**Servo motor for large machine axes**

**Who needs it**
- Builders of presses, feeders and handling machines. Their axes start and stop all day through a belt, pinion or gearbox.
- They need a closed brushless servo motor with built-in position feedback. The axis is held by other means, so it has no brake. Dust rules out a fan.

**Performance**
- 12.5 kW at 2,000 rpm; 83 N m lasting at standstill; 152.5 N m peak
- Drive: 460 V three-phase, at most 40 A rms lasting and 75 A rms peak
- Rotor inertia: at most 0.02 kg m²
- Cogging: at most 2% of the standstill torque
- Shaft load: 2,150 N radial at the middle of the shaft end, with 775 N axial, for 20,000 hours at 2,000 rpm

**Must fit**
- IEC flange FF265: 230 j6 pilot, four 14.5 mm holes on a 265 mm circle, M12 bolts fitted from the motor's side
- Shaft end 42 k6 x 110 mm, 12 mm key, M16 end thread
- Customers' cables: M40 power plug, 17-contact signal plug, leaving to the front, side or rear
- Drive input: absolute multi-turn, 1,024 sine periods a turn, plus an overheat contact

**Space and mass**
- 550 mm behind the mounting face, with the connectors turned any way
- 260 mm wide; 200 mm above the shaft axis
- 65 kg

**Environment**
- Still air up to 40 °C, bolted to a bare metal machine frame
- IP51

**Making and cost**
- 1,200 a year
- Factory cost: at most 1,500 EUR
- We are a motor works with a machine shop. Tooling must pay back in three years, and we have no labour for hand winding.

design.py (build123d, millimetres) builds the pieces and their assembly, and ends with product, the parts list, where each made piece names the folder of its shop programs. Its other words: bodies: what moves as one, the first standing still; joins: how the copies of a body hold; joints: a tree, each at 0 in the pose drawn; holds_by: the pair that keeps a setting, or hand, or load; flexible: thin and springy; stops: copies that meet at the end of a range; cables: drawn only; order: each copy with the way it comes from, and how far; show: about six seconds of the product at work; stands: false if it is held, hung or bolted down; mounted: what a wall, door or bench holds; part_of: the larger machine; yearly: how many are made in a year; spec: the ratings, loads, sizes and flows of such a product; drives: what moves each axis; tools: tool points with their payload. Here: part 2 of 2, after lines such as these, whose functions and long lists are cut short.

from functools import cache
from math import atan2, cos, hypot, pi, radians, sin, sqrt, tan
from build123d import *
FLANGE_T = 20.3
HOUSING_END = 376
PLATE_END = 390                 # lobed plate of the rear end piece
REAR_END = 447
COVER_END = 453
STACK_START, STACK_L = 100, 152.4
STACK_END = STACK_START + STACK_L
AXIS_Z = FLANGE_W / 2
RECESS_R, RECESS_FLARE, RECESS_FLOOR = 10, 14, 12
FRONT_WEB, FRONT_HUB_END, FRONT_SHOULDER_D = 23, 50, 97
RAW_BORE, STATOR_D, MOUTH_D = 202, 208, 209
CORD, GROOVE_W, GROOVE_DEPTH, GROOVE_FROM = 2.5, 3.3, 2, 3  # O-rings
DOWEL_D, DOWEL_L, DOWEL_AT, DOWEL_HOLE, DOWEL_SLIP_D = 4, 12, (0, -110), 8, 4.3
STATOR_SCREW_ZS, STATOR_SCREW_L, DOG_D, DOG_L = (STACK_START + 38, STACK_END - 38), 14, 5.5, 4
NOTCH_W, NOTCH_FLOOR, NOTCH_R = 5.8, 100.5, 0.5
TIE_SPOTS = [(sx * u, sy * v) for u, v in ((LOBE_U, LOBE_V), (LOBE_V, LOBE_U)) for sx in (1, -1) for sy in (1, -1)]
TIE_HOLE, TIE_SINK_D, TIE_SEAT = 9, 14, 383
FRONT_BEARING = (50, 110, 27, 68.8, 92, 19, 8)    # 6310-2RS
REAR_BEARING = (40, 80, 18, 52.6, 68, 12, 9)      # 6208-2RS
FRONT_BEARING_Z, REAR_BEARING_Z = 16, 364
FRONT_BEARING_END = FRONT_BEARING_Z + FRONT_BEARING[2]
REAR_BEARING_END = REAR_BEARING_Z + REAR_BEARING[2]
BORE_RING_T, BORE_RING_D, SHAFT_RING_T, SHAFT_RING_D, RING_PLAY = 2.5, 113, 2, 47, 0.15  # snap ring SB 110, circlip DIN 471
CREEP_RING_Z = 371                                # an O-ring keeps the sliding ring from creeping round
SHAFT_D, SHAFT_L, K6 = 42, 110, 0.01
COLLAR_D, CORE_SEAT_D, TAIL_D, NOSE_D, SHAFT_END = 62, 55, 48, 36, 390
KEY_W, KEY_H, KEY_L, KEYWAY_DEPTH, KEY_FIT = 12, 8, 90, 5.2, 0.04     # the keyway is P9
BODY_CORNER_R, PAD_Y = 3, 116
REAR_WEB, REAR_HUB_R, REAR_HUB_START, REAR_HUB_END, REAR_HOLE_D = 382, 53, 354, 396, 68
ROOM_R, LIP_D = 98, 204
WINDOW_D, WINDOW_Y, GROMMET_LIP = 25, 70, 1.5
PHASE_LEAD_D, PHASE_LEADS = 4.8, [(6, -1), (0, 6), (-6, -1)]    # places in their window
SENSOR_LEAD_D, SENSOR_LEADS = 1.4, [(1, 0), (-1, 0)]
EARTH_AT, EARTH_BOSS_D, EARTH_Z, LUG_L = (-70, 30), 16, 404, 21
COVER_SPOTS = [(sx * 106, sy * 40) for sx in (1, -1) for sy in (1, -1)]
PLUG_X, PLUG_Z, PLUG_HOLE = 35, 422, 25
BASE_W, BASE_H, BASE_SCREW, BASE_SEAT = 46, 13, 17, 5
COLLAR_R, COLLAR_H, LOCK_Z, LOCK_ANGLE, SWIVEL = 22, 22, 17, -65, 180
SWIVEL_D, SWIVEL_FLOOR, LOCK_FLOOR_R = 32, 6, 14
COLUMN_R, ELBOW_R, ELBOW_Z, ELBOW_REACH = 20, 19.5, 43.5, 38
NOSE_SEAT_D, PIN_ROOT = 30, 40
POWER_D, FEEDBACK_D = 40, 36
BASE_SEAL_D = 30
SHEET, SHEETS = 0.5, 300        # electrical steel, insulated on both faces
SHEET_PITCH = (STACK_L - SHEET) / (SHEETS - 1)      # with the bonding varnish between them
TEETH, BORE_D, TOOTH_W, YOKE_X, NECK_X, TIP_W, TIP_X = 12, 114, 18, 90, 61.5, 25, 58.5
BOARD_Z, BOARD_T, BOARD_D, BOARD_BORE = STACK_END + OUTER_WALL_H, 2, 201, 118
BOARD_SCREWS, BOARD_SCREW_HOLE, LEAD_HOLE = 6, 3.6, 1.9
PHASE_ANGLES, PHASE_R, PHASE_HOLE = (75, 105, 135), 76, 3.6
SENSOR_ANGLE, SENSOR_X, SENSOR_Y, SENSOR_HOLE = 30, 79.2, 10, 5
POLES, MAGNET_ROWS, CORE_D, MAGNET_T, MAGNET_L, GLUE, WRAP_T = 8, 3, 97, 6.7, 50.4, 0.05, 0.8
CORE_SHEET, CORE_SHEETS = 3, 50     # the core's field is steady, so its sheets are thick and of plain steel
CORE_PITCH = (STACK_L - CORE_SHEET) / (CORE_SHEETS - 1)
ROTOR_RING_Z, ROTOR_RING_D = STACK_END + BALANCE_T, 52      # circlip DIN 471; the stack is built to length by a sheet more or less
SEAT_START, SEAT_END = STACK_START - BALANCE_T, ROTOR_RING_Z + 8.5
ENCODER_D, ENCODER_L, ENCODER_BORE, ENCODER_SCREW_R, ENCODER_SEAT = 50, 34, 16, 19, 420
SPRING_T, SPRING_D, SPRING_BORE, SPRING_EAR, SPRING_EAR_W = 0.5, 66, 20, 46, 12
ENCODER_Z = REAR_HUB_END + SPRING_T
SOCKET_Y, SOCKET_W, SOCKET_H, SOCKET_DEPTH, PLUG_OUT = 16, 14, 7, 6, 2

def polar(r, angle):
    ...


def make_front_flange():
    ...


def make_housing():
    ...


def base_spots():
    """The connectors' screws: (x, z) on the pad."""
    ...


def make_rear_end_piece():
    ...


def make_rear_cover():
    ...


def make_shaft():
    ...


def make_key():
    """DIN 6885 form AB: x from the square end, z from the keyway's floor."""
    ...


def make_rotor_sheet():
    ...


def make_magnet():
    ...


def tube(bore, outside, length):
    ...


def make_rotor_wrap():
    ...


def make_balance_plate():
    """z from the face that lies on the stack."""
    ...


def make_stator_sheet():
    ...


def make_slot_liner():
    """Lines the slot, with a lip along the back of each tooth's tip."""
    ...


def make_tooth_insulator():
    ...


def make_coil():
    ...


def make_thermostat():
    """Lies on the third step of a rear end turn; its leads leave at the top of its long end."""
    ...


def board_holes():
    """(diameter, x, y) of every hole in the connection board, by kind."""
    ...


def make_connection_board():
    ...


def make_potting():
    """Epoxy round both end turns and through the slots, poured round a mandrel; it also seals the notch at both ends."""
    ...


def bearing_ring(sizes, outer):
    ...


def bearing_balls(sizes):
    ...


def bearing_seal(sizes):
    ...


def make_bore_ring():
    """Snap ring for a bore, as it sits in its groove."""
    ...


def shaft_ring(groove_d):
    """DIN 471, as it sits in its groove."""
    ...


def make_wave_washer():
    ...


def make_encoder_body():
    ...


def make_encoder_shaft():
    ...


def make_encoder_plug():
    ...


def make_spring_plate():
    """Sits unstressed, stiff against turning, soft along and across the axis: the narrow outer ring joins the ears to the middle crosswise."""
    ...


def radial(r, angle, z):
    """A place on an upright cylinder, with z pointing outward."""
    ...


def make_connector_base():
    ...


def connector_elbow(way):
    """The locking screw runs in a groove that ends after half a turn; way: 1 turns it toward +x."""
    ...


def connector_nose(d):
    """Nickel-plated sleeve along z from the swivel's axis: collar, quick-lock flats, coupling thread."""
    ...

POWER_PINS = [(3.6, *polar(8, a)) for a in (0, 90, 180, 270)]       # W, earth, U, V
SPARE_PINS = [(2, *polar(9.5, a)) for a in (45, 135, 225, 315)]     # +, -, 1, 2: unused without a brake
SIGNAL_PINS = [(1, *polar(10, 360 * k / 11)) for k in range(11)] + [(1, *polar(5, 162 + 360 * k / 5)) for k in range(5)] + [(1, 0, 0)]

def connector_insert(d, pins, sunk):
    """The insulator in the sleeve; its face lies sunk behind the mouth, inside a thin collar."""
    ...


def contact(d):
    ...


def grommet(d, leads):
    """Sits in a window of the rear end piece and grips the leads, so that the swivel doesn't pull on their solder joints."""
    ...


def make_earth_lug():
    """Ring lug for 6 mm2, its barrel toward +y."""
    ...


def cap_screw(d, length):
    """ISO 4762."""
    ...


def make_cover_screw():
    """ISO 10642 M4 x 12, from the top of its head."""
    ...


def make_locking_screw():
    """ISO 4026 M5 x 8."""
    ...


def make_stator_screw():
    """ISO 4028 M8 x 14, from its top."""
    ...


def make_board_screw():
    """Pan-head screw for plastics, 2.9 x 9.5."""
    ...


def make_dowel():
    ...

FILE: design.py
def o_ring(bore):
    with BuildPart() as ring:
        Torus((bore + CORD) / 2, CORD / 2)
    return ring.part


# =========================================================================== assembly
MOTOR = Location(Plane((0, 0, AXIS_Z), x_dir=(-1, 0, 0), z_dir=(0, 1, 0)))
TOOTH_ANGLES = [360 * k / TEETH for k in range(TEETH)]
POWER, FEEDBACK = (Location((side * PLUG_X, PLUG_Z, AXIS_Z + PAD_Y)) for side in (1, -1))
NOSE = Location((0, 0, ELBOW_Z), (90, 0, 0))
SPIGOT_SEAL_D, SWIVEL_SEAL_D = MOUTH_D - 2 * GROOVE_DEPTH, SWIVEL_D - 2 * GROOVE_DEPTH
SPIGOT_SEAL = GROOVE_FROM + GROOVE_W / 2


def at(z=0, x=0, y=0, turn=0, flip=False):
    """A place in the motor's own frame; flip turns the piece's z toward the shaft's tip."""
    return MOTOR * Location((x, y, z), (0, 0, turn)) * Rot(180 * flip, 0, 0)


if __name__ == "__main__":
    stator_sheet, rotor_sheet, insulator, liner, coil, magnet = (
        make_stator_sheet(), make_rotor_sheet(), make_tooth_insulator(), make_slot_liner(), make_coil(), make_magnet())
    tie_screw, small_screw, plate_screw, encoder_screw, board_screw = cap_screw(8, 25), cap_screw(4, 12), cap_screw(4, 8), cap_screw(3, 6), make_board_screw()
    balance_plate, dowel, base = make_balance_plate(), make_dowel(), make_connector_base()
    locking_screw, cover_screw, stator_screw = make_locking_screw(), make_cover_screw(), make_stator_screw()
    front_seal, rear_seal = bearing_seal(FRONT_BEARING), bearing_seal(REAR_BEARING)
    spigot_seal, base_seal, swivel_seal, washer = o_ring(SPIGOT_SEAL_D), o_ring(BASE_SEAL_D + 1), o_ring(SWIVEL_SEAL_D), tube(4.3, 9, 0.8)
    power_pin, spare_pin, signal_pin = contact(POWER_PINS[0][0]), contact(SPARE_PINS[0][0]), contact(SIGNAL_PINS[0][0])
    assembly = Compound(children=[
        at() * make_housing(),  # Housing-1
        at() * make_front_flange(),  # Front flange-1
        at() * make_rear_end_piece(),  # Rear end piece-1
        at() * make_rear_cover(),  # Rear cover-1
        *[at(RECESS_FLOOR, x, y, flip=True) * tie_screw for x, y in TIE_SPOTS],  # Flange screw
        *[at(TIE_SEAT, x, y) * tie_screw for x, y in TIE_SPOTS],  # Rear screw
        *[at(COVER_END, x, y) * cover_screw for x, y in COVER_SPOTS],  # Cover screw
        *[at(z, *DOWEL_AT) * dowel for z in (FLANGE_T - 5, HOUSING_END + 5 - DOWEL_L)],  # Dowel
        *[at(z) * spigot_seal for z in (FLANGE_T + SPIGOT_SEAL, HOUSING_END - SPIGOT_SEAL)],  # Spigot O-ring
        at(REAR_END - SPIGOT_SEAL) * o_ring(LIP_D - 2 * GROOVE_DEPTH),  # Cover O-ring-1
        *[at(STACK_START + k * SHEET_PITCH) * stator_sheet for k in range(SHEETS)],  # Stator sheet
        *[at(z, 0, -NOTCH_FLOOR - STATOR_SCREW_L) * Rot(90, 0, 0) * stator_screw for z in STATOR_SCREW_ZS],  # Stator screw
        *[at(STACK_START, turn=a) * liner for a in TOOTH_ANGLES],  # Slot liner
        *[at(z, turn=a, flip=z == STACK_START) * insulator for z in (STACK_END, STACK_START) for a in TOOTH_ANGLES],  # Tooth insulator
        *[at(STACK_START, turn=a) * coil for a in TOOTH_ANGLES],  # Coil
        at(STACK_END, turn=SENSOR_ANGLE) * make_thermostat(),  # Thermostat-1
        at(STACK_START) * make_potting(),  # Potting-1
        at(BOARD_Z) * make_connection_board(),  # Connection board-1
        *[at(BOARD_Z + BOARD_T, x, y) * board_screw for _, x, y in board_holes()["screw"]],  # Board screw
        at() * make_shaft(),  # Shaft-1
        at(-SHAFT_L, SHAFT_D / 2 - KEYWAY_DEPTH) * Location(Plane((0, 0, 0), x_dir=(0, 0, 1), z_dir=(1, 0, 0))) * make_key(),  # Key-1
        *[at(STACK_START + k * CORE_PITCH) * rotor_sheet for k in range(CORE_SHEETS)],  # Rotor sheet
        *[at(z, flip=z == STACK_START) * balance_plate for z in (STACK_START, STACK_END)],  # Balance plate
        *[at(STACK_START + (row + 0.5) * STACK_L / MAGNET_ROWS - MAGNET_L / 2, turn=360 * k / POLES) * magnet for row in range(MAGNET_ROWS) for k in range(POLES)],  # Magnet
        at(ROTOR_RING_Z, turn=180) * shaft_ring(ROTOR_RING_D),  # Rotor retaining ring-1
        at(STACK_START) * make_rotor_wrap(),  # Rotor wrap-1
        at(FRONT_BEARING_Z) * bearing_ring(FRONT_BEARING, True),  # Front bearing outer ring-1
        at(FRONT_BEARING_Z) * bearing_ring(FRONT_BEARING, False),  # Front bearing inner ring-1
        at(FRONT_BEARING_Z) * bearing_balls(FRONT_BEARING),  # Front bearing balls-1
        *[at(z) * front_seal for z in (FRONT_BEARING_Z + 0.7, FRONT_BEARING_END - 2.2)],  # Front bearing seal
        at(FRONT_BEARING_Z - BORE_RING_T, turn=150) * make_bore_ring(),  # Bore retaining ring-1
        at(FRONT_BEARING_Z - SHAFT_RING_T, turn=-30) * shaft_ring(SHAFT_RING_D),  # Shaft retaining ring-1
        at(REAR_BEARING_Z) * bearing_ring(REAR_BEARING, True),  # Rear bearing outer ring-1
        at(REAR_BEARING_Z) * bearing_ring(REAR_BEARING, False),  # Rear bearing inner ring-1
        at(REAR_BEARING_Z) * bearing_balls(REAR_BEARING),  # Rear bearing balls-1
        *[at(z) * rear_seal for z in (REAR_BEARING_Z + 0.7, REAR_BEARING_END - 2.2)],  # Rear bearing seal
        at(REAR_BEARING_END) * make_wave_washer(),  # Wave washer-1
        at(CREEP_RING_Z + GROOVE_W / 2) * o_ring(REAR_BEARING[1] - 1),  # Bearing O-ring-1
        at(ENCODER_Z) * make_encoder_body(),  # Encoder body-1
        at() * make_encoder_shaft(),  # Encoder shaft-1
        at(ENCODER_SEAT) * cap_screw(5, 50),  # Centre screw-1
        at(REAR_HUB_END) * make_spring_plate(),  # Spring plate-1
        *[at(REAR_HUB_END, 0, y, flip=True) * encoder_screw for y in (ENCODER_SCREW_R, -ENCODER_SCREW_R)],  # Encoder screw
        *[at(ENCODER_Z, x) * washer for x in (SPRING_EAR, -SPRING_EAR)],  # Plate washer
        *[at(ENCODER_Z + 0.8, x) * plate_screw for x in (SPRING_EAR, -SPRING_EAR)],  # Plate screw
        at(ENCODER_Z + ENCODER_L - SOCKET_DEPTH, 0, SOCKET_Y) * make_encoder_plug(),  # Encoder plug-1
        at(0, -PLUG_X, WINDOW_Y) * grommet(PHASE_LEAD_D, PHASE_LEADS),  # Power grommet-1
        at(0, PLUG_X, WINDOW_Y) * grommet(SENSOR_LEAD_D, SENSOR_LEADS),  # Sensor grommet-1
        at(EARTH_Z, *EARTH_AT, turn=-30) * make_earth_lug(),  # Earth lug-1
        at(EARTH_Z + 1, *EARTH_AT) * tube(5.3, 10, 0.5),  # Earth washer-1
        at(EARTH_Z + 1.5, *EARTH_AT) * cap_screw(5, 10),  # Earth screw-1
        *[place * base for place in (POWER, FEEDBACK)],  # Connector base
        *[place * Pos(0, 0, GROOVE_DEPTH - CORD / 2) * base_seal for place in (POWER, FEEDBACK)],  # Base O-ring
        *[place * Pos(0, 0, 8.5 + GROOVE_W / 2) * swivel_seal for place in (POWER, FEEDBACK)],  # Swivel O-ring
        *[Pos(-x, z, AXIS_Z + PAD_Y + BASE_SEAT) * small_screw for x, z in base_spots()],  # Base screw
        *[place * radial(LOCK_FLOOR_R + 8, LOCK_ANGLE, LOCK_Z) * locking_screw for place in (POWER, FEEDBACK)],  # Locking screw
        POWER * connector_elbow(1),  # Power elbow-1
        POWER * NOSE * connector_nose(POWER_D),  # Power sleeve-1
        POWER * NOSE * connector_insert(POWER_D, POWER_PINS + SPARE_PINS, 9),  # Power insert-1
        *[POWER * NOSE * Pos(x, y) * power_pin for _, x, y in POWER_PINS],  # Power contact
        *[POWER * NOSE * Pos(x, y) * spare_pin for _, x, y in SPARE_PINS],  # Spare contact
        FEEDBACK * connector_elbow(-1),  # Feedback elbow-1
        FEEDBACK * NOSE * connector_nose(FEEDBACK_D),  # Feedback sleeve-1
        FEEDBACK * NOSE * connector_insert(FEEDBACK_D, SIGNAL_PINS, 4),  # Feedback insert-1
        *[FEEDBACK * NOSE * Pos(x, y) * signal_pin for _, x, y in SIGNAL_PINS],  # Signal contact
    ])


def copies(name, count, first=1):
    return [f"{name}-{k}" for k in range(first, first + count)]


def inside(x, y, z, way=(0, 0, 1)):
    """A point of a cable, given in the motor's own frame."""
    return ["frame", [-x, z, AXIS_Z + y], [-way[0], way[2], way[1]]]


def to_contact(side, body, riser, pin):
    """Up through a connector's base, round its elbow, to the back of a contact."""
    x, y, pad = side * PLUG_X + riser[0], PLUG_Z + riser[1], AXIS_Z + PAD_Y
    return [["frame", [x, y, pad - 14], [0, 0, 1]], [body, [x, y, pad + pin[2] + ELBOW_Z - 18], [0, 0, 1]],
            [body, [side * PLUG_X + pin[1], y - 18, pad + ELBOW_Z + pin[2]], [0, -1, 0]],
            [body, [side * PLUG_X + pin[1], PLUG_Z - PIN_ROOT, pad + ELBOW_Z + pin[2]], [0, -1, 0]]]


def phase_lead(angle, colour, offset, riser, pin):
    x, y = polar(PHASE_R, angle)
    return {"d": PHASE_LEAD_D, "finish": colour + " plastic", "through": [
        inside(x, y, BOARD_Z + BOARD_T), inside(x, y, BOARD_Z + 14), inside(offset[0] - PLUG_X, WINDOW_Y + offset[1], REAR_HUB_START + 8),
        inside(offset[0] - PLUG_X, WINDOW_Y + offset[1], PLATE_END + 2), *to_contact(1, "power connector", riser, POWER_PINS[pin])]}


def thermostat_lead(dx, pin):
    start = Vector(SENSOR_X + dx, SENSOR_Y).rotate(Axis.Z, SENSOR_ANGLE)
    return {"d": SENSOR_LEAD_D, "finish": "white plastic", "through": [
        inside(start.X, start.Y, BOARD_Z - 1.5), inside(start.X, start.Y, BOARD_Z + 12), inside(PLUG_X + dx, WINDOW_Y, REAR_HUB_START + 8),
        inside(PLUG_X + dx, WINDOW_Y, PLATE_END + 2), *to_contact(-1, "feedback connector", (-dx, -5), SIGNAL_PINS[pin])]}


def put(names, way=None, travel=0, **more):
    names = [names] if isinstance(names, str) else names
    return {"put": names, **({"from": way, "travel": travel} if way else {}), **more}


FRONT, REAR, TOP, FAR_SIDE = [0, -1, 0], [0, 1, 0], [0, 0, 1], [-1, 0, 0]
STATOR_SHEETS, ROTOR_SHEETS, MAGNETS = copies("Stator sheet", SHEETS), copies("Rotor sheet", CORE_SHEETS), copies("Magnet", POLES * MAGNET_ROWS)
FRONT_UNIT, REAR_UNIT = ([f"{end} bearing {part}" for part in ("outer ring-1", "inner ring-1", "balls-1", "seal-1", "seal-2")] for end in ("Front", "Rear"))
POWER_UNIT = ["Power elbow-1", "Power sleeve-1", "Power insert-1", *copies("Power contact", len(POWER_PINS)), *copies("Spare contact", len(SPARE_PINS))]
FEEDBACK_UNIT = ["Feedback elbow-1", "Feedback sleeve-1", "Feedback insert-1", *copies("Signal contact", len(SIGNAL_PINS))]
LUG_END = Vector(*EARTH_AT) + Vector(0, LUG_L).rotate(Axis.Z, -30)
# Both bearings are greased for life, and run as hot as the end pieces
BEARING_FILL = "FKM lips, high-temperature polyurea grease"
FRONT_NAME = f"deep groove ball bearing 6310-2RS C3, 50 x 110 x 27, {BEARING_FILL}"
REAR_NAME = f"deep groove ball bearing 6208-2RS C3, 40 x 80 x 18, {BEARING_FILL}"
ENCODER_NAME = "multi-turn absolute encoder, 1024 sin/cos, Hiperface, 7-12 V 80 mA, taper shaft"
POWER_NAME, FEEDBACK_NAME = "angled power receptacle M40, 8 contacts, 630 V 75 A", "angled signal receptacle, 17 contacts, 125 V 3.6 A"

product = {
    "name": "Brushless servo motor, 460 V, 12.5 kW",
    "yearly": 1200,
    "pieces": {
        "Housing": {"folder": "housing", "material": "aluminium 6063-T6", "finish": "#27211e paint"},
        "Front flange": {"folder": "front_flange", "material": "aluminium A356", "finish": "aluminium"},
        "Rear end piece": {"folder": "rear_end_piece", "material": "aluminium A356", "finish": "#27211e paint"},
        "Rear cover": {"folder": "rear_cover", "material": "aluminium A356", "finish": "#27211e paint"},
        "Shaft": {"folder": "shaft", "material": "steel C45", "finish": "steel"},
        "Key": {"folder": "key", "material": "steel C45", "finish": "steel"},
        # Both sheets carry an insulating bonding varnish
        "Stator sheet": {"folder": "stator_sheet", "material": "electrical steel M400-50A", "finish": "steel"},
        "Rotor sheet": {"folder": "rotor_sheet", "material": "steel DC01", "finish": "steel"},
        "Balance plate": {"folder": "balance_plate", "material": "stainless steel 304", "finish": "stainless steel"},
        "Tooth insulator": {"folder": "tooth_insulator", "material": "PPS-GF40", "finish": "black plastic"},
        # The liner is class F aramid paper on a polyester core
        "Slot liner": {"folder": "slot_liner", "material": "PET", "finish": "white plastic", "flexible": True},
        "Connection board": {"folder": "connection_board", "material": "FR4", "finish": "green plastic"},
        "Spring plate": {"folder": "spring_plate", "material": "stainless spring steel 301", "finish": "stainless steel", "flexible": True},
        "Coil": {"bought": "enamelled copper wire 1.5 mm class H, 80 turns", "material": "copper", "finish": "copper", "grams": 500},
        "Potting": {"bought": "two-part epoxy potting resin, class H", "material": "resin", "finish": "#5a4630 plastic", "grams": 1480},
        "Magnet": {"bought": "sintered NdFeB arc magnet N42SH, 50.4 x 31 x 6.7", "material": "steel", "finish": "nickel", "grams": 76},
        "Rotor wrap": {"bought": "epoxy glass banding tape", "material": "resin", "finish": "#c9b458 plastic", "grams": 78},
        "Thermostat": {"bought": "winding thermostat, normally closed, 150 C, 250 V 2.5 A", "finish": "white plastic", "grams": 2},
        "Front bearing outer ring": {"bought": FRONT_NAME, "finish": "steel", "grams": 490},
        "Front bearing inner ring": {"bought": FRONT_NAME, "finish": "steel", "grams": 310},
        "Front bearing balls": {"bought": FRONT_NAME, "finish": "steel", "grams": 250},
        "Front bearing seal": {"bought": FRONT_NAME, "finish": "black rubber", "grams": 15},
        "Rear bearing outer ring": {"bought": REAR_NAME, "finish": "steel", "grams": 170},
        "Rear bearing inner ring": {"bought": REAR_NAME, "finish": "steel", "grams": 112},
        "Rear bearing balls": {"bought": REAR_NAME, "finish": "steel", "grams": 76},
        "Rear bearing seal": {"bought": REAR_NAME, "finish": "black rubber", "grams": 6},
        "Bore retaining ring": {"bought": "internal snap ring (circlip) SB 110 x 2.5", "material": "spring steel", "finish": "blackened steel", "flexible": True, "grams": 35},
        "Shaft retaining ring": {"bought": "external circlip DIN 471 50 x 2", "material": "spring steel", "finish": "blackened steel", "flexible": True, "grams": 10},
        "Rotor retaining ring": {"bought": "external circlip DIN 471 55 x 2", "material": "spring steel", "finish": "blackened steel", "flexible": True, "grams": 11},
        "Wave washer": {"bought": "wave spring washer for an 80 bore, 79 x 69.5 x 0.8, free height 6.35, 220 N at 3.6", "material": "spring steel", "finish": "blackened steel", "flexible": True, "grams": 7},
        "Encoder body": {"bought": ENCODER_NAME, "finish": "aluminium", "grams": 160,
                         "threads": [{"male": False, "d": 3, "pitch": 0.5, "from": [0, y, 0], "to": [0, y, 8]} for y in (ENCODER_SCREW_R, -ENCODER_SCREW_R)]},
        "Encoder shaft": {"bought": ENCODER_NAME, "finish": "steel", "grams": 45},
        "Encoder plug": {"bought": "keyed crimp plug, 8 poles, 2 mm pitch", "finish": "black plastic", "grams": 1},
        "Power grommet": {"bought": "strain-relief grommet for a 25 hole, three leads of 4.8, silicone", "material": "silicone", "finish": "black rubber", "grams": 7},
        "Sensor grommet": {"bought": "strain-relief grommet for a 25 hole, two leads of 1.4, silicone", "material": "silicone", "finish": "black rubber", "grams": 7},
        "Earth lug": {"bought": "crimp ring lug M5, 6 mm2", "material": "copper", "finish": "tin", "grams": 3},
        "Connector base": {"bought": "swivel flange for angled receptacles, size 1.5", "material": "zinc", "finish": "#1d1a19 paint", "grams": 130,
                           "threads": [{"male": False, "d": 5, "pitch": 0.8, "from": [*polar(COLLAR_R, LOCK_ANGLE), LOCK_Z],
                                        "to": [*polar(SWIVEL_D / 2, LOCK_ANGLE), LOCK_Z]}]},
        "Power elbow": {"bought": POWER_NAME, "material": "zinc", "finish": "#1d1a19 paint", "grams": 190},
        "Power sleeve": {"bought": POWER_NAME, "finish": "nickel", "grams": 90},
        "Power insert": {"bought": POWER_NAME, "finish": "#ece6dc plastic", "grams": 18},
        "Power contact": {"bought": POWER_NAME, "material": "brass C360", "finish": "brass", "grams": 3},
        "Spare contact": {"bought": POWER_NAME, "material": "brass C360", "finish": "brass", "grams": 1},
        "Feedback elbow": {"bought": FEEDBACK_NAME, "material": "zinc", "finish": "#1d1a19 paint", "grams": 190},
        "Feedback sleeve": {"bought": FEEDBACK_NAME, "finish": "nickel", "grams": 65},
        "Feedback insert": {"bought": FEEDBACK_NAME, "finish": "#9c1a1e plastic", "grams": 20},
        "Signal contact": {"bought": FEEDBACK_NAME, "material": "brass C360", "finish": "brass", "grams": 0.2},
        # The machine screws are set with thread locker, which no join names; the earth and locking screws go in dry
        "Flange screw": {"bought": "ISO4762 M8x25", "finish": "zinc steel"},
        "Rear screw": {"bought": "ISO4762 M8x25", "finish": "blackened steel"},
        "Cover screw": {"bought": "ISO10642 M4x12", "finish": "blackened steel"},
        "Base screw": {"bought": "ISO4762 M4x12", "finish": "blackened steel"},
        "Plate screw": {"bought": "ISO4762 M4x8"},
        "Plate washer": {"bought": "ISO7089 M4"},
        "Encoder screw": {"bought": "ISO4762 M3x6"},
        "Centre screw": {"bought": "ISO4762 M5x50"},
        "Earth screw": {"bought": "ISO4762 M5x10"},
        "Earth washer": {"bought": "DIN137 M5"},
        "Locking screw": {"bought": "ISO4026 M5x8", "finish": "zinc steel"},
        "Stator screw": {"bought": "dog-point set screw ISO 4028 M8 x 14", "material": "steel", "finish": "blackened steel", "grams": 3.5,
                         "threads": [{"male": True, "d": 8, "pitch": 1.25, "from": [0, 0, 0], "to": [0, 0, DOG_L - STATOR_SCREW_L]}]},
        "Board screw": {"bought": "TAPPING 2.9x9.5"},
        "Dowel": {"bought": "ISO2338 4x12"},
        "Spigot O-ring": {"bought": "ORING 205x2.5", "material": "rubber FKM"},
        "Cover O-ring": {"bought": "ORING 200x2.5", "material": "rubber FKM"},
        "Bearing O-ring": {"bought": "ORING 79x2.5", "material": "rubber FKM"},
        "Base O-ring": {"bought": "ORING 31x2.5", "material": "rubber FKM"},
        "Swivel O-ring": {"bought": "ORING 28x2.5", "material": "rubber FKM"},
    },
    "bodies": {
        "frame": ["Housing-1"],
        "rotor": ["Shaft-1", "Key-1", *ROTOR_SHEETS, *copies("Balance plate", 2), *MAGNETS, "Rotor wrap-1", "Front bearing inner ring-1",
                  "Rear bearing inner ring-1", "Front bearing balls-1", "Rear bearing balls-1", "Shaft retaining ring-1", "Rotor retaining ring-1",
                  "Encoder shaft-1", "Centre screw-1"],
        "power connector": [*POWER_UNIT, "Swivel O-ring-1"],
        "feedback connector": [*FEEDBACK_UNIT, "Swivel O-ring-2"],
    },
    "joins": [
        *[[a, b, "glue"] for stack in (STATOR_SHEETS, ROTOR_SHEETS) for a, b in zip(stack, stack[1:])],     # baked bonding varnish
        # Heat-conducting class H epoxy, cured at 130 C with the stator centred on a mandrel: the housing shrinks on as it cools, and grips when it runs hot
        *[[sheet, "Housing-1", "glue"] for sheet in STATOR_SHEETS],
        # The heated rotor stack is shrunk onto the shaft
        *[[sheet, "Shaft-1", "press"] for sheet in ROTOR_SHEETS],
        *[[plate, "Shaft-1", "press"] for plate in copies("Balance plate", 2)],
        # A magnet is glued to all the sheets under it, and the wrap's resin also bonds the balance plates
        *[[magnet, ROTOR_SHEETS[(2 * (k // POLES) + 1) * CORE_SHEETS // (2 * MAGNET_ROWS)], "glue"] for k, magnet in enumerate(MAGNETS)],
        *[["Rotor wrap-1", magnet, "glue"] for magnet in MAGNETS],
        *[[f"Coil-{k}", f"Tooth insulator-{k + end}", "linked"] for k in range(1, TEETH + 1) for end in (0, TEETH)],
        *[[coil, "Connection board-1", "solder"] for coil in copies("Coil", TEETH)],
        ["Thermostat-1", f"Coil-{1 + SENSOR_ANGLE * TEETH // 360}", "glue"],
        ["Potting-1", "Housing-1", "glue"],     # it also bonds stack, liners, insulators and coils
        ["Key-1", "Shaft-1", "press"],          # tight between the keyway's flanks, not all round
        ["Front bearing inner ring-1", "Shaft-1", "press"],
        ["Rear bearing inner ring-1", "Shaft-1", "press"],
        ["Front bearing outer ring-1", "Front flange-1", "press"],
        ["Bore retaining ring-1", "Front flange-1", "snap"],
        *[[f"{place} retaining ring-1", "Shaft-1", "snap"] for place in ("Shaft", "Rotor")],
        *[[dowel, "Housing-1", "press"] for dowel in copies("Dowel", 2)],
        *[[f"{kind} grommet-1", "Rear end piece-1", "press"] for kind in ("Power", "Sensor")],
        ["Encoder plug-1", "Encoder body-1", "press"],      # held by its contacts and a friction latch
    ],
    "joints": [
        {"name": "shaft", "type": "hinge", "on": "frame", "moves": "rotor", "at": [0, 0, AXIS_Z], "axis": [0, -1, 0]},
        {"name": "power swivel", "type": "hinge", "on": "frame", "moves": "power connector", "at": [PLUG_X, PLUG_Z, AXIS_Z + PAD_Y], "axis": TOP,
         "range": [0, SWIVEL], "holds_by": ["Locking screw-1", "Power elbow-1"]},
        {"name": "feedback swivel", "type": "hinge", "on": "frame", "moves": "feedback connector", "at": [-PLUG_X, PLUG_Z, AXIS_Z + PAD_Y], "axis": TOP,
         "range": [-SWIVEL, 0], "holds_by": ["Locking screw-2", "Feedback elbow-1"]},
    ],
    "stops": [*[{"joint": "power swivel", "at": a, "between": ["Locking screw-1", "Power elbow-1"]} for a in (0, SWIVEL)],
              *[{"joint": "feedback swivel", "at": a, "between": ["Locking screw-2", "Feedback elbow-1"]} for a in (0, -SWIVEL)]],
    "drives": [{"joint": "shaft", "by": ["Coil-1", "Magnet-1"], "rated": 83, "peak": 152.5, "speed": 12000, "brake": False}],
    # The payload is the rated radial load at the middle of the shaft end
    "tools": [{"on": "Shaft-1", "at": [0, -SHAFT_L / 2, AXIS_Z], "payload_kg": 219}],
    # Rails, both from the servo drive in its cabinet, which also holds the fuses, the stop circuit and the torque cut-off:
    #   460 V three-phase, 33.6 A rms lasting, 67 A rms peak: contacts U, V, W, three 6 mm2 leads, connection board, coils
    #   9 V, 80 mA: signal contacts 11 and 12, eight-core lead, encoder plug; sine, cosine and data return on 1 to 6
    # Thermostat: two leads to signal contacts 13 and 14, the drive's overheat input. Earth: 6 mm2 to the lug. No brake, no fan.
    "cables": [
        phase_lead(PHASE_ANGLES[0], "brown", PHASE_LEADS[0], (-6, 0), 2),
        phase_lead(PHASE_ANGLES[1], "black", PHASE_LEADS[1], (0, -6), 3),
        phase_lead(PHASE_ANGLES[2], "blue", PHASE_LEADS[2], (6, 0), 0),
        {"d": PHASE_LEAD_D, "finish": "#8fb320 plastic", "through": [
            inside(LUG_END.X, LUG_END.Y, EARTH_Z + 3.2, (*polar(1, 60), 0)), *to_contact(1, "power connector", (0, 6), POWER_PINS[1])]},
        thermostat_lead(SENSOR_LEADS[0][0], 12),
        thermostat_lead(SENSOR_LEADS[1][0], 13),
        {"d": 4, "finish": "grey plastic", "through": [
            inside(0, SOCKET_Y, ENCODER_Z + ENCODER_L + PLUG_OUT), inside(5, SOCKET_Y + 15, REAR_END + 1, (0.35, 1, 0)),
            *to_contact(-1, "feedback connector", (0, 3), SIGNAL_PINS[16])]},
    ],
    "order": [
        put("Housing-1"),
        {"group": "stator", "steps": [
            put(STATOR_SHEETS[0]), *[put(sheet, REAR, 5) for sheet in STATOR_SHEETS[1:]],
            put(copies("Slot liner", TEETH), REAR, STACK_L + 10),
            put(copies("Tooth insulator", TEETH), REAR, 10),
            put(copies("Tooth insulator", TEETH, TEETH + 1), FRONT, 10),
            put(copies("Coil", TEETH), in_place="wound"),
            put("Thermostat-1", REAR, 15),
            put("Connection board-1", REAR, 10),
            put(copies("Board screw", BOARD_SCREWS), REAR, 15)]},
        put("@stator", FRONT, 1000),        # lowered from a hoist, on its mandrel
        put(copies("Stator screw", 2), [0, 0, -1], 20),
        put("Potting-1", in_place="poured"),
        put("Dowel-1", FRONT, 15),
        put("Dowel-2", REAR, 15),
        {"group": "front end", "steps": [
            put("Front flange-1"),
            put(FRONT_UNIT, FRONT, FRONT_HUB_END),
            put("Bore retaining ring-1", FRONT, 25),
            put("Spigot O-ring-1", REAR, 30),
            {"group": "rotor", "steps": [
                put("Shaft-1"),
                put("Balance plate-1", REAR, SHAFT_END - SEAT_START + 5),
                {"group": "rotor stack", "steps": [put(ROTOR_SHEETS[0]), *[put(sheet, REAR, 5) for sheet in ROTOR_SHEETS[1:]]]},
                put("@rotor stack", REAR, SHAFT_END - STACK_START + 5),
                *[put(MAGNETS[row * POLES:(row + 1) * POLES], REAR, STACK_L + 5) for row in range(MAGNET_ROWS)],
                put("Balance plate-2", REAR, SHAFT_END - STACK_END + 5),
                put("Rotor retaining ring-1", REAR, SHAFT_END - ROTOR_RING_Z + 5),
                put("Rotor wrap-1", in_place="wound"),
                put(REAR_UNIT, REAR, 35)]},
            put("@rotor", REAR, SHAFT_L + FRONT_HUB_END + 5),
            put("Shaft retaining ring-1", FRONT, SHAFT_L + 25)]},
        put("@front end", FRONT, SHAFT_END),
        put(copies("Flange screw", 8), FRONT, 45),
        {"group": "rear end", "steps": [put("Rear end piece-1"), put("Wave washer-1", FRONT, 35), put("Bearing O-ring-1", FRONT, 25),
                                        put("Spigot O-ring-2", FRONT, 20), put(["Power grommet-1", "Sensor grommet-1"], REAR, 70)]},
        put("@rear end", REAR, 40),
        put(copies("Rear screw", 8), REAR, 95),
        put("Earth lug-1", REAR, 50),
        put("Earth washer-1", REAR, 50),
        put("Earth screw-1", REAR, 60),
        put(copies("Base O-ring", 2), TOP, 10),
        put(copies("Connector base", 2), TOP, 10),
        put(copies("Base screw", 8), TOP, 35),
        {"group": "power elbow", "steps": [put(POWER_UNIT), put("Swivel O-ring-1", [0, 0, -1], 10)]},
        put("@power elbow", TOP, 25),
        put("Locking screw-1", [*polar(1, LOCK_ANGLE), 0], 12),
        {"group": "feedback elbow", "steps": [put(FEEDBACK_UNIT), put("Swivel O-ring-2", [0, 0, -1], 10)]},
        put("@feedback elbow", TOP, 25),
        put("Locking screw-2", [*polar(1, LOCK_ANGLE), 0], 12),
        {"group": "encoder", "steps": [put(["Encoder body-1", "Encoder shaft-1"]), put("Spring plate-1", FRONT, 25), put(copies("Encoder screw", 2), FRONT, 25)]},
        put("@encoder", REAR, 75),
        put("Centre screw-1", REAR, 85),
        put(copies("Plate washer", 2), REAR, 55),
        put(copies("Plate screw", 2), REAR, 65),
        put("Encoder plug-1", REAR, 25),
        {"group": "cover", "steps": [put("Rear cover-1"), put("Cover O-ring-1", FRONT, 15)]},
        put("@cover", REAR, 20),
        put(copies("Cover screw", 4), REAR, 20),
        put("Key-1", FAR_SIDE, 15),
    ],
    "show": [{"move": {"power swivel": SWIVEL / 2, "feedback swivel": -SWIVEL / 2}, "seconds": 0.7},
             {"move": {"power swivel": 0, "feedback swivel": 0}, "seconds": 0.7},
             {"move": {"shaft": -90}, "seconds": 0.6}, {"move": {"shaft": -180}, "seconds": 0.6},
             {"move": {"shaft": -1260}, "seconds": 2.2, "steady": True}, {"move": {"shaft": -720}, "seconds": 1.4}],
    "stands": False,
    "mounted": ["Front flange-1"],
    "part_of": "machine axis",
    "spec": {"grams": 57000, "volts": 460, "watts": 12500, "ip": 51,
             "mates": [["Front flange-1", "PCD 265"], ["Shaft-1", "M16"]],
             "loads": [{"joint": "shaft", "newton_metres": 152.5},
                       {"on": "Shaft-1", "newtons": 2150, "way": [0, 0, -1], "at": [0, -SHAFT_L / 2, AXIS_Z]},
                       {"on": "Shaft-1", "newtons": 775, "way": [0, 1, 0], "at": [0, -SHAFT_L, AXIS_Z]}]},
}
